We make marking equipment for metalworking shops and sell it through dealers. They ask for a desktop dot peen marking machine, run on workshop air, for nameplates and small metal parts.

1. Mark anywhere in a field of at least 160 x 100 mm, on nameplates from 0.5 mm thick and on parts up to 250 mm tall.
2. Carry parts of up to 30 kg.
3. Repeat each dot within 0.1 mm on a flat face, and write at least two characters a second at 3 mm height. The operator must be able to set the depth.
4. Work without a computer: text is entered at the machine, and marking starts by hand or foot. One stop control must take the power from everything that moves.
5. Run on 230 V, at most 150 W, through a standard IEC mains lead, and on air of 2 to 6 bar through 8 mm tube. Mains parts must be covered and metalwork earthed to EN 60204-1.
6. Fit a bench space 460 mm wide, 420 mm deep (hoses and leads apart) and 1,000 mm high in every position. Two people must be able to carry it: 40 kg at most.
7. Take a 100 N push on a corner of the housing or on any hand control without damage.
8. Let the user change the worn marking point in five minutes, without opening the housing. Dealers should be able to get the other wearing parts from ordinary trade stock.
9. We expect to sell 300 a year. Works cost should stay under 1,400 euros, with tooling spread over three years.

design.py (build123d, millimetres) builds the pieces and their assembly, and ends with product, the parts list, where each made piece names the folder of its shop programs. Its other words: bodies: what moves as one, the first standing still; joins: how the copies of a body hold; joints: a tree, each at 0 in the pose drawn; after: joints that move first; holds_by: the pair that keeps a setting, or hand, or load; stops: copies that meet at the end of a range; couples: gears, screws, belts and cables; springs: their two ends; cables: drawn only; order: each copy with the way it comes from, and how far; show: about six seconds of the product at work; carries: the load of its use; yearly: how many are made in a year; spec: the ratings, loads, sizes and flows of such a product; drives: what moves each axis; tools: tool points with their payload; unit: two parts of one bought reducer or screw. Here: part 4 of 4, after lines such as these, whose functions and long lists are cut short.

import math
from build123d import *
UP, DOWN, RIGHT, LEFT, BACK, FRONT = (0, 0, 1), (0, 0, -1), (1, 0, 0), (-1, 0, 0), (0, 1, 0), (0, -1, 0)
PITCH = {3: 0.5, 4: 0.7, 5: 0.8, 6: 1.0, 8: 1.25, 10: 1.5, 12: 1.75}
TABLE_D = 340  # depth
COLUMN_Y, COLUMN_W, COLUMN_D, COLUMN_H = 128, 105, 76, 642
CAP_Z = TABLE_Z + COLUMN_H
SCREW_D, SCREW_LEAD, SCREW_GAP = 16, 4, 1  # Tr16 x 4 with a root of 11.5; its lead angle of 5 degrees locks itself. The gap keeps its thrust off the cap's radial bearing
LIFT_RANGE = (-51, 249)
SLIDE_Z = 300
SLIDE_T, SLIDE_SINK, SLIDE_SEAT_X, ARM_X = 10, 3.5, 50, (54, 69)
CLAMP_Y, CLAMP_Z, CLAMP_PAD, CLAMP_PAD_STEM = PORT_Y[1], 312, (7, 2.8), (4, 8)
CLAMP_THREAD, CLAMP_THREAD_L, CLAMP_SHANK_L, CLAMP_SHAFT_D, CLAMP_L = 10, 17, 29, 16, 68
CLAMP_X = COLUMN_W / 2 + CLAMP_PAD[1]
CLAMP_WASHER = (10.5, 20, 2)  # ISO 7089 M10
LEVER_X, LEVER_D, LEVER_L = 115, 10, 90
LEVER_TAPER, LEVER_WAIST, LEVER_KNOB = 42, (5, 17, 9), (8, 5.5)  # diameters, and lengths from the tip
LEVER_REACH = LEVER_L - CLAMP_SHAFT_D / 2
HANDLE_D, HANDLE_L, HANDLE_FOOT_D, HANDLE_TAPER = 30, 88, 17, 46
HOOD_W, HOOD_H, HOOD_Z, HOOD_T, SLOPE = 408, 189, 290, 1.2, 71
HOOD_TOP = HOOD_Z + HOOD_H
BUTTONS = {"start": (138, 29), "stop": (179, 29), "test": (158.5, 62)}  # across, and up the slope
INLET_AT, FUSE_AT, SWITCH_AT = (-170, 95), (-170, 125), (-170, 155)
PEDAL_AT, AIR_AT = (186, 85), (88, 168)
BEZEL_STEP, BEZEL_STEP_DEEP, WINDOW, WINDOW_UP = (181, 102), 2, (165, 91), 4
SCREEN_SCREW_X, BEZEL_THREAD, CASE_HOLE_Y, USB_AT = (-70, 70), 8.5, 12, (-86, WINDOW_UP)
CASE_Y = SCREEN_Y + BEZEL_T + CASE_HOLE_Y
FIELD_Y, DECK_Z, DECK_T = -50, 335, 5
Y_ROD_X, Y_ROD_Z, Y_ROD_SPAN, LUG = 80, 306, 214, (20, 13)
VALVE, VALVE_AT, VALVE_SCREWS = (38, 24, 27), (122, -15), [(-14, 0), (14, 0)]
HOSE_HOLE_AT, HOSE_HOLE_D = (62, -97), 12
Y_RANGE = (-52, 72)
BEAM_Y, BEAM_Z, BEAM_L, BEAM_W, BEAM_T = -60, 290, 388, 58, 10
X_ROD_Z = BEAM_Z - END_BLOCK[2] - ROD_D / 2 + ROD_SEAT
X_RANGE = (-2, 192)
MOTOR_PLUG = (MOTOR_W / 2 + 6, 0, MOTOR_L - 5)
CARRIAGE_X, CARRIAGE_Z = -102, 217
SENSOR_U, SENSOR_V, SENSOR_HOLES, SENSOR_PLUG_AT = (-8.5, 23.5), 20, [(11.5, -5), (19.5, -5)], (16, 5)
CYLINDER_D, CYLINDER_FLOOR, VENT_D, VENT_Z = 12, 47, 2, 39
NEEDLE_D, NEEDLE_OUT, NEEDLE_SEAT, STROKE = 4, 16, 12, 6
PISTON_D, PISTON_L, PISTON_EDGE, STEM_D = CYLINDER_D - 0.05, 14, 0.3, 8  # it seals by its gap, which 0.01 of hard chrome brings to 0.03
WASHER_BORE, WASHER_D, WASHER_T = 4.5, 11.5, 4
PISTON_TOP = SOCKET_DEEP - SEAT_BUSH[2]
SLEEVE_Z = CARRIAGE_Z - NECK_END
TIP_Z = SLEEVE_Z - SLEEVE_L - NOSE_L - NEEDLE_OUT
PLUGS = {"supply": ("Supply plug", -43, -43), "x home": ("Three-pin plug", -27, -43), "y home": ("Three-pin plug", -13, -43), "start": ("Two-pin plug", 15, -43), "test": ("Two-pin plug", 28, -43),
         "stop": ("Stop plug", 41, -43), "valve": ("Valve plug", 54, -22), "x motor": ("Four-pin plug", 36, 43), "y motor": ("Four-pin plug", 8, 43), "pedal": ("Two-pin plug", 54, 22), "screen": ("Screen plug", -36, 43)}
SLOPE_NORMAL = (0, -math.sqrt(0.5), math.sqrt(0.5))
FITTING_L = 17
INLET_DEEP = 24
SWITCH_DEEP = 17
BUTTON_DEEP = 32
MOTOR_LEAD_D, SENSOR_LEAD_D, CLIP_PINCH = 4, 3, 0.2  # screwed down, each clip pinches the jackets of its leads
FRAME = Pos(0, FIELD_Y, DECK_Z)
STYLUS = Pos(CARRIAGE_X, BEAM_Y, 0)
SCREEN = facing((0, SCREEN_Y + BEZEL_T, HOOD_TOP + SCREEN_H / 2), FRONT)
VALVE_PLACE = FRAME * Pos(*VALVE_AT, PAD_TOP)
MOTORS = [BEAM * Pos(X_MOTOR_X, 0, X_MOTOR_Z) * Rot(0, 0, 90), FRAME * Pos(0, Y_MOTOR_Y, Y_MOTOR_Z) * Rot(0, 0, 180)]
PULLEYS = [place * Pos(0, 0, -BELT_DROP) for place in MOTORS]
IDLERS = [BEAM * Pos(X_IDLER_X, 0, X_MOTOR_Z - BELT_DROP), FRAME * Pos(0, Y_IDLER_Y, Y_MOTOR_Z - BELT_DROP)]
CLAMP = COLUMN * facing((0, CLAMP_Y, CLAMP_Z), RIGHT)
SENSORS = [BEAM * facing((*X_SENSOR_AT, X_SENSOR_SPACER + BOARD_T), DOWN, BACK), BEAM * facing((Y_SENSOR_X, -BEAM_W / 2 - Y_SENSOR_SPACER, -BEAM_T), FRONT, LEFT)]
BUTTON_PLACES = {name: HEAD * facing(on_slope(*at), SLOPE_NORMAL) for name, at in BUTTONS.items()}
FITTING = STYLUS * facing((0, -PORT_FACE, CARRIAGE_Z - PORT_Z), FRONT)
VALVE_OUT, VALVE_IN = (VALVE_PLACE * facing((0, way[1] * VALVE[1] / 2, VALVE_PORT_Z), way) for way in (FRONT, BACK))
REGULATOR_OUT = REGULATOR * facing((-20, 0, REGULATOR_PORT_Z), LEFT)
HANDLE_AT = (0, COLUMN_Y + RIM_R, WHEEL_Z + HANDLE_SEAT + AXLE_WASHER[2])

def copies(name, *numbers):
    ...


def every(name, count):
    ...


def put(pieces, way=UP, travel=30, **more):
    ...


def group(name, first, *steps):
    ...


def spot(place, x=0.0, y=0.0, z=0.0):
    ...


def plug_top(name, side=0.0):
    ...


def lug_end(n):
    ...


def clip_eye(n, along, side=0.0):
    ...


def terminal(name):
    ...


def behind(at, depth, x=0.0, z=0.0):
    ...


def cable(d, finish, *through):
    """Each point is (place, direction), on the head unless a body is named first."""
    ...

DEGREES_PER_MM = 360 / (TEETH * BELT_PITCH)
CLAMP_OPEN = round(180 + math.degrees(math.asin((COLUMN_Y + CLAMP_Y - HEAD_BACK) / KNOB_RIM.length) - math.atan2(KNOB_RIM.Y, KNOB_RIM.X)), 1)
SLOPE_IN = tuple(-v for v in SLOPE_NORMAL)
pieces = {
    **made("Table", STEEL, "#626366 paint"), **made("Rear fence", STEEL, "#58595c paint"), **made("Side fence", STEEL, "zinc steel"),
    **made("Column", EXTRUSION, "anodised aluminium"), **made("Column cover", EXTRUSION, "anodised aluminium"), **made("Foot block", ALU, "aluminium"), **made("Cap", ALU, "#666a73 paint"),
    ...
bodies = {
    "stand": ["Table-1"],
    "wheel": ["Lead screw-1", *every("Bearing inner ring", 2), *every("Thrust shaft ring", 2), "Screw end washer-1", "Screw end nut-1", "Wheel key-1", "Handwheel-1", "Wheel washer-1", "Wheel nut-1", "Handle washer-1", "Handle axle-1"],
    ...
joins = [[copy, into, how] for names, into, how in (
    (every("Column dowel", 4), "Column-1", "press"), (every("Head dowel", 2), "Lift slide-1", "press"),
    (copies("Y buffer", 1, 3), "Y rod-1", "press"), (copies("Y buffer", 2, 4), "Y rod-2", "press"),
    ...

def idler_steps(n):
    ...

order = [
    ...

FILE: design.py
    group("head", "Inner frame", put("@motor 2", UP, 40), put(copies("Motor screw", 5, 6, 7, 8), DOWN), *idler_steps(2),
          {"put": ["Y belt-1"], "in_place": "threaded"}, put(copies("Belt anchor", 2), DOWN), put(copies("Belt clamp", 2), LEFT), put(copies("Belt clamp screw", 3, 4), LEFT),
          put("Y flag", DOWN), put(every("Y flag screw", 2), DOWN), put("Power supply"), put(every("Supply screw", 3), DOWN),
          put("@y guide 1", DOWN), put("@y guide 2", DOWN), put(every("Y rod screw", 4), DOWN),
          put("@beam", DOWN, 60), put(every("Y block screw", 8), UP, 70), put(copies("Anchor screw", 3, 4), DOWN, 45),
          put("@controller", UP, 90), put(every("Controller screw", 4)), put("@valve"), put(every("Valve screw", 2), UP, 45), put(["Cable clip-1", "Motor lead clip-1"]), put(every("Clip screw", 2)),
          put("Hose grommet", UP, 10), put(copies("Earth lug", 6)), put("Earth screw"), put("@stay 1"), put("@stay 2"), put(every("Stay screw", 4)),
          put("@back", BACK, 60), put(every("Back plate screw", 2), BACK),
          put("Neck", DOWN), put(every("Neck screw", 4), DOWN), put(copies("Hose fitting", 2), FRONT), put("Lock ring", DOWN), put("@cartridge", DOWN)),
    put("@head", FRONT, 40), put(every("Hanging bolt", 4), BACK, 105),

    group("screen case", "Screen case", put(every("Screen nut", 2), UP, 10), put("USB socket", BACK), put("USB nut", FRONT)),
    group("screen", "Screen bezel", put("Touch panel", BACK), put(every("Screen pillar", 4), BACK), put("@screen case", BACK, 35), put(every("Screen case screw", 4), BACK)),
    group("hood", "Hood", put(copies("Earth stud", 5), UP, 15),
          put(["Start button-1", "Green cap-1"], SLOPE_NORMAL, 40), put(["Stop button-1", "Red cap-1"], SLOPE_NORMAL, 40), put(["Test button-1", "Yellow cap-1"], SLOPE_NORMAL, 40), put(every("Button nut", 3), SLOPE_IN, 35),
          put("@screen"), put(every("Screen screw", 2) + every("Bezel screw", 2), DOWN), put("Screen grommet", DOWN, 10), put(copies("Earth lug", 5), DOWN), put(copies("Earth nut", 5), DOWN)),
    put("@hood", UP, 200), put([*copies("Hood screw", 1, 2), "Hood front screw-1"], LEFT, 15), put([*copies("Hood screw", 3, 4), "Hood front screw-2"], RIGHT, 15), put(copies("Hood screw", 5, 6), UP, 15),
    put(["Rear fence-1", "Side fence-1"], UP, 10), put(every("Fence screw", 4), UP, 20),
]

# Mains, 100 to 240 V, 2.8 A at most: inlet, fuse and two-pole switch to the supply's covered terminals, on 0.75 mm2 wire, all behind the guard.
# Earth: inlet to its own stud on the back plate, and from three more studs one wire each to the supply, the hood and the frame, under toothed washers. The stand holds no electric part.
# 24 V, 6.5 A: supply to the controller's VH plug on 1 mm2 wire, fused at 3 A on the board, which draws 1.7 A. It feeds the touch screen (0.2 A, with the serial line in one four-core lead) and the 5 V converter.
# 24 V drives: through the board's relay, whose coil current runs through the red stop button. It feeds two DRV8825 drivers (1.5 A a phase, four-core 0.34 mm2 leads to the X and Y motors) and the valve's transistor (0.2 A).
# 5 V, 0.5 A: microcontroller, and the X and Y home sensors on three-core leads. Start button, test button and foot switch pull inputs low, on two-core leads. The USB socket's lead stays inside the screen case.
# Plugs: supply VH 2; start, test and foot switch XH 2; home sensors XH 3; motors XH 4; screen XH 5; stop button PH 2; valve PH 4. No lead fits a header with another pin-out.
# Air, 0.2 to 0.6 MPa: cock, filter regulator, 8 mm tube, bulkhead, 8 mm tube, valve, 6 mm hose, neck. The valve is open for each stroke of a character, and without current it vents the hose. There is no brake, encoder or fan.
# The hood's earth wire and its leads lie in service loops. The air hose and the leads to the beam hang in free loops, the leads clipped at both ends; the X motor's is a rolling U, 185 between its clips. The points of these loops stand on the nearest body
LIVE, NEUTRAL, EARTH, LEAD, AIR = "brown plastic", "blue plastic", "#7fb422 plastic", "black plastic", "#2f7fd0 plastic"
cables = [
    cable(2.4, LIVE, (behind(INLET_AT, INLET_DEEP, 7, -2), FRONT), ((-165, 32, 398), UP), (behind(FUSE_AT, 26, 2, -2), BACK)),
    cable(2.4, LIVE, (behind(FUSE_AT, 26, 2, 2), FRONT), ((-166, 36, 429), UP), (behind(SWITCH_AT, SWITCH_DEEP, 5, -3), BACK)),
    cable(2.4, NEUTRAL, (behind(INLET_AT, INLET_DEEP, -7, -2), FRONT), ((-180, 33, 412), UP), (behind(SWITCH_AT, SWITCH_DEEP, -5, -3), BACK)),
    cable(2.4, LIVE, (behind(SWITCH_AT, SWITCH_DEEP, 5, 3), FRONT), ((-155, 44, 447), RIGHT), ((-142, 54, 436), (0.3, 1, -0.8)), ((-129, 63, 425), RIGHT), (terminal("live"), FRONT)),

    cable(2.4, NEUTRAL, (behind(SWITCH_AT, SWITCH_DEEP, -5, 3), FRONT), ((-160, 38, 448), RIGHT), ((-141, 49, 428), (0.2, 1, -1)), ((-129, 62, 415.5), RIGHT), (terminal("neutral"), FRONT)),
    cable(2.4, EARTH, (behind(INLET_AT, INLET_DEEP, 0, 2), FRONT), ((-159, 34, 381), RIGHT), ((-149, 50, 384), BACK), (lug_end(0), UP)),
    cable(2.4, EARTH, (lug_end(1), DOWN), (terminal("earth"), FRONT)),
    cable(2.4, EARTH, (lug_end(2), RIGHT), ((-66, 48, 460), FRONT), ((-66, -60, 458), FRONT), ((-110, -92, 458), LEFT), ((-162, -50, 468), BACK), (lug_end(4), BACK)),
    cable(2.4, EARTH, (lug_end(3), DOWN), ((150, 56, 357), FRONT), (lug_end(5), FRONT)),
    *[cable(2.6, colour, (terminal(name), BACK), ((-107, 60, z), RIGHT), ((-96, 46, z), FRONT), ((-95, -70, 384 + 2 * side), FRONT), ((-70, -104, 388 + 2 * side), (1, -0.3, 0)), (plug_top("supply", side), DOWN))
      for name, colour, z, side in (("plus", "red plastic", 367, -2), ("minus", LEAD, 386, 2))],
    cable(4, LEAD, (plug_top("y motor"), UP), ((-14, -14, 386), (-1, 0.4, 0)), ((-46, 13, 380), BACK), (spot(MOTORS[1], *MOTOR_PLUG), RIGHT)),
    cable(MOTOR_LEAD_D, LEAD, (plug_top("x motor"), UP), ((58, -12, 408), (1, 0.3, 0.5)), ((110, 14, 400), (1, 0.4, -0.6)), ((148, 16, 366), (1, -0.6, -0.5)), (clip_eye(1, 5), FRONT), (clip_eye(1, -5), FRONT),
          ((160, -77, 358), FRONT), ("beam", (193, -77, 295), BACK), ("beam", clip_eye(3, -5), BACK), ("beam", clip_eye(3, 5), BACK),
          ("beam", (174, -14, 305), LEFT), ("beam", spot(MOTORS[0], *MOTOR_PLUG), FRONT)),
    *[cable(SENSOR_LEAD_D, LEAD, *start, ("beam", clip_eye(2, -5, side), FRONT), ("beam", clip_eye(2, 5, side), FRONT), ("beam", (-182 - side, -73, 312), UP), ("beam", (-187 - side, -76, 345), UP),
            ((-177 - side, -66, 425), (1, 0.9, 0)), ((-163 - side, -55, 385), DOWN), (clip_eye(0, -5, side), FRONT), (clip_eye(0, 5, side), FRONT),
            ((-148 - side, -122, 359), (0.7, -1, 0)), ((-118, -142 - side, 362), RIGHT), ((-66, -140 - side, 366), RIGHT), ((PLUGS[name][1] - 9, -122, 378), (0.6, 1, 0)), (plug_top(name), DOWN))
      for name, side, start in (
        ("x home", -SENSOR_LEAD_D / 2, [("beam", spot(SENSORS[0], *SENSOR_PLUG_AT, -8), UP), ("beam", (-128, -70, 319), (-0.7, 1, 0)), ("beam", (-150, -36, 306), (-0.5, 1, -0.4)), ("beam", (-168, -26, 297), LEFT)]),
        ("y home", SENSOR_LEAD_D / 2, [("beam", spot(SENSORS[1], *SENSOR_PLUG_AT, -8), BACK), ("beam", (-171, -32, 275), BACK), ("beam", (-177, -18, 285), (-0.5, 0, 1))]))],
    cable(4, LEAD, (plug_top("screen"), UP), ((-46, -55, 410), (0, -1, 0.3)), ((-30, -92, 420), RIGHT), ((-12, -55, 426), BACK), ((-12, 10, 432), BACK), ((-31, 32, 438), LEFT), ((-50, 10, 442), FRONT),
          ((-50, -35, 444), FRONT), ((-25, -58, 446), RIGHT), ((0, -34, 449), BACK), ((0, CASE_Y, 470), UP), ((0, CASE_Y, 486), UP), (spot(SCREEN, 0, WINDOW_UP - 40, -9), UP)),
    cable(4, "grey plastic", (spot(SCREEN, USB_AT[0], USB_AT[1] - 9, -12), DOWN), (spot(SCREEN, -85, -36, -12), DOWN), (spot(SCREEN, -69, -53, -10), RIGHT), (spot(SCREEN, -53, WINDOW_UP - 40, -9), UP)),
    cable(3, LEAD, (behind(PEDAL_AT, 16), FRONT), ((160, 25, 385), (-1, -1, 0.3)), ((135, -18, 398), (-1, -1, 0.2)), ((78, -40, 404), LEFT), (plug_top("pedal"), DOWN)),
    cable(3, LEAD, (spot(VALVE_PLACE, 0, VALVE[1] / 2 + 12, VALVE[2] + 15), BACK), ((110, -29, 387), LEFT), ((96, -52, 393), FRONT), ((76, -82, 388), (-1, -0.3, 0)), (plug_top("valve"), DOWN)),
    *[cable(3, LEAD, (spot(BUTTON_PLACES[name], z=-BUTTON_DEEP), SLOPE_IN), ((BUTTONS[name][0] - 24, y, z), LEFT), ((96, -100, lane - 6), (-1, 0.3, 0.5)), ((74, -70, lane), BACK), ((74, 0, lane), BACK),
            ((37 + PLUGS[name][1] / 2, 24, lane), LEFT), ((PLUGS[name][1], 0, lane), FRONT), ((PLUGS[name][1], -70, lane - 6), FRONT), (plug_top(name), DOWN))
      for name, y, z, lane in (("start", -110, 396, 428), ("stop", -105, 388, 436), ("test", -88, 420, 444))],
    cable(8, AIR, (spot(REGULATOR_OUT, z=FITTING_L), LEFT), ((87, 114, 432), UP), (behind(AIR_AT, -12), FRONT)),
    cable(8, AIR, (behind(AIR_AT, 20), FRONT), ((112, 16, 420), (0.3, -0.1, -1)), ((121, 0, 372), (0.05, -0.8, -0.8)), (spot(VALVE_IN, z=FITTING_L), FRONT)),
    cable(6, "#b9babd plastic", (spot(VALVE_OUT, z=FITTING_L), FRONT), ((98, -133, 370), (-1, -0.4, 0.1)), (spot(FRAME, *HOSE_HOLE_AT, DECK_T / 2), (0, -0.3, -1)), ((63, -152, 318), (0, -0.1, -1)),
          ((44, -200, 226), (-0.45, -0.15, -0.75)), ("carriage", (-93, -129, 192), (-0.1, 0.9, 0.25)), ("carriage", spot(FITTING, z=FITTING_L), BACK)),
]

mark = [{"move": {"x": 60 + x, "y": y, "needle": 4 if strike else 0}, "seconds": 0.12} for x, y in ((0, 20), (0, 5), (0, -10), (0, -25), (15, -25), (30, -25)) for strike in (0, 1)]

product = {
    "name": "Desktop dot peen marking machine",
    "yearly": 300,
    "pieces": pieces,
    "bodies": bodies,
    "joins": joins,
    # The clamp is tight at 0 and free from a quarter turn on; at its loose end the lever's knob meets the back plate.
    "joints": [
        {"name": "handwheel", "type": "hinge", "on": "stand", "moves": "wheel", "at": (0, COLUMN_Y, CAP_Z), "axis": DOWN, "range": [360 * z / SCREW_LEAD for z in LIFT_RANGE], "after": {"clamp": 90}, "holds_by": ["Lead screw-1", "Lead nut-1"]},
        {"name": "handle", "type": "hinge", "on": "wheel", "moves": "handle", "at": HANDLE_AT, "axis": UP},
        {"name": "lift", "type": "slide", "on": "stand", "moves": "head", "at": (0, COLUMN_Y, SLIDE_Z), "axis": UP, "range": LIFT_RANGE, "holds_by": ["Lead nut-1", "Lead screw-1"]},
        {"name": "clamp", "type": "screw", "on": "head", "moves": "clamp", "at": (CLAMP_X, COLUMN_Y + CLAMP_Y, CLAMP_Z), "axis": RIGHT, "pitch": PITCH[CLAMP_THREAD], "range": [0, CLAMP_OPEN],
         "holds_by": ["Clamp spring-1", "Clamp screw-1"]},
        {"name": "y", "type": "slide", "on": "head", "moves": "beam", "at": (0, BEAM_Y, Y_ROD_Z), "axis": BACK, "range": Y_RANGE},
        {"name": "y motor", "type": "hinge", "on": "head", "moves": "y rotor", "at": spot(PULLEYS[1]), "axis": DOWN},
        {"name": "y idler", "type": "hinge", "on": "head", "moves": "y idler", "at": spot(IDLERS[1]), "axis": DOWN},
        {"name": "x", "type": "slide", "on": "beam", "moves": "carriage", "at": (CARRIAGE_X, BEAM_Y, X_ROD_Z), "axis": RIGHT, "range": X_RANGE},
        {"name": "x motor", "type": "hinge", "on": "beam", "moves": "x rotor", "at": spot(PULLEYS[0]), "axis": UP},
        {"name": "x idler", "type": "hinge", "on": "beam", "moves": "x idler", "at": spot(IDLERS[0]), "axis": UP},
        {"name": "needle", "type": "slide", "on": "carriage", "moves": "needle", "at": (CARRIAGE_X, BEAM_Y, SLEEVE_Z), "axis": DOWN, "range": [0, STROKE]},
    ],
    "stops": [
        {"joint": "lift", "at": LIFT_RANGE[0], "between": ["Lead nut-1", "Foot block-1"]}, {"joint": "lift", "at": LIFT_RANGE[1], "between": ["Lift slide-1", "Cap-1"]},
        {"joint": "clamp", "at": 0, "between": ["Clamp pad-1", "Column-1"]}, {"joint": "clamp", "at": CLAMP_OPEN, "between": ["Clamp lever-1", "Back plate-1"]},
        {"joint": "y", "at": Y_RANGE[0], "between": ["Y block-1", "Y buffer-1"]}, {"joint": "y", "at": Y_RANGE[1], "between": ["Y block-1", "Y buffer-3"]},
        {"joint": "x", "at": X_RANGE[0], "between": ["Carriage-1", "X buffer-1"]}, {"joint": "x", "at": X_RANGE[1], "between": ["Carriage-1", "X buffer-2"]},
        {"joint": "needle", "at": 0, "between": ["Piston-1", "Seat bush-1"]}, {"joint": "needle", "at": STROKE, "between": ["Piston-1", "Buffer washer-1"]},
    ],
    "couples": [
        {"follows": "lift", "drive": "handwheel", "ratio": SCREW_LEAD / 360, "between": ["Lead nut-1", "Lead screw-1"], "unit": True},
        {"follows": "y motor", "drive": "y", "ratio": DEGREES_PER_MM, "between": ["Pulley-2", "Belt anchor-2"], "belt": "Y belt-1"},
        {"follows": "y idler", "drive": "y motor", "between": ["Idler wheel-2", "Pulley-2"], "belt": "Y belt-1"},
        {"follows": "x motor", "drive": "x", "ratio": DEGREES_PER_MM, "between": ["Pulley-1", "Belt anchor-1"], "belt": "X belt-1"},
        {"follows": "x idler", "drive": "x motor", "between": ["Idler wheel-1", "Pulley-1"], "belt": "X belt-1"},
    ],
    "springs": [{"copy": "Return spring-1", "from": ["carriage", spot(STYLUS, z=SLEEVE_Z - CYLINDER_FLOOR + WASHER_T)], "to": ["needle", spot(STYLUS, z=SLEEVE_Z + PISTON_TOP - PISTON_L)]},
                {"copy": "Clamp spring-1", "from": ["head", spot(CLAMP, z=ARM_X[1] + CLAMP_WASHER[2])], "to": ["clamp", spot(CLAMP, z=CLAMP_X + CLAMP_SHANK_L)]}],
    # Steppers: 0.3 N m running and 0.42 N m holding on a 6.37 mm pitch radius.
    # Needle: a 12 mm piston at 0.4 and 0.6 MPa, less 12 N for the spring. Across a 1.5 mm gap it strikes 255 and 265 times a second with 24 and 45 mJ, on 2 L/s of air at most.
    # With no work under it, it turns back within 4 mm, short of the buffer washer.
    "drives": [
        {"joint": "x", "by": ["Stepper case-1", "Stepper rotor-1"], "rated": 47, "peak": 65, "speed": 200, "brake": False},
        {"joint": "y", "by": ["Stepper case-2", "Stepper rotor-2"], "rated": 47, "peak": 65, "speed": 200, "brake": False},
        {"joint": "needle", "by": ["Nose sleeve-1", "Piston-1"], "rated": 33, "peak": 56, "speed": 1500, "brake": False},
    ],
    "tools": [{"on": "Needle-1", "at": (CARRIAGE_X, BEAM_Y, TIP_Z), "payload_kg": 0.1}],
    "carries": [{"on": ["Table-1"], "newtons": 300}],  # a heavy part to be marked
    "cables": cables,
    "order": order,
    "show": [
        {"move": {"clamp": 90}, "seconds": 0.4}, {"move": {"handwheel": -47 * 360 / SCREW_LEAD}, "seconds": 1.6, "steady": True}, {"move": {"clamp": 0}, "seconds": 0.3},
        {"move": {"x": 60, "y": 20}, "seconds": 0.5}, *mark, {"move": {"needle": 0}, "seconds": 0.1},
        {"move": {"x": 190, "y": 70}, "seconds": 0.8}, {"move": {"y": -50}, "seconds": 0.7}, {"move": {"x": 0, "y": 0}, "seconds": 1},
    ],
    "spec": {"grams": 30000, "volts": 230, "watts": 150,
             "loads": [{"in": "Nose sleeve-1", "bar": 6}, {"on": "Hood-1", "newtons": 100, "way": DOWN, "at": (HOOD_W / 2 - 10, SLOPE - TABLE_D / 2 + 10, HOOD_TOP)},
                       {"on": "Clamp lever-1", "newtons": 100, "way": FRONT, "at": (LEVER_X, COLUMN_Y + CLAMP_Y, CLAMP_Z - LEVER_REACH + LEVER_WAIST[2])},
                       {"on": "Handle-1", "newtons": 100, "way": RIGHT, "at": (*HANDLE_AT[:2], HANDLE_AT[2] + HANDLE_L / 2)}],
             "flows": [{"of": "air", "bar": 6, "in": spot(FITTING, z=FITTING_L - 2), "out": spot(STYLUS, z=SLEEVE_Z + PISTON_TOP + 1), "bore": 1.5}]},
}
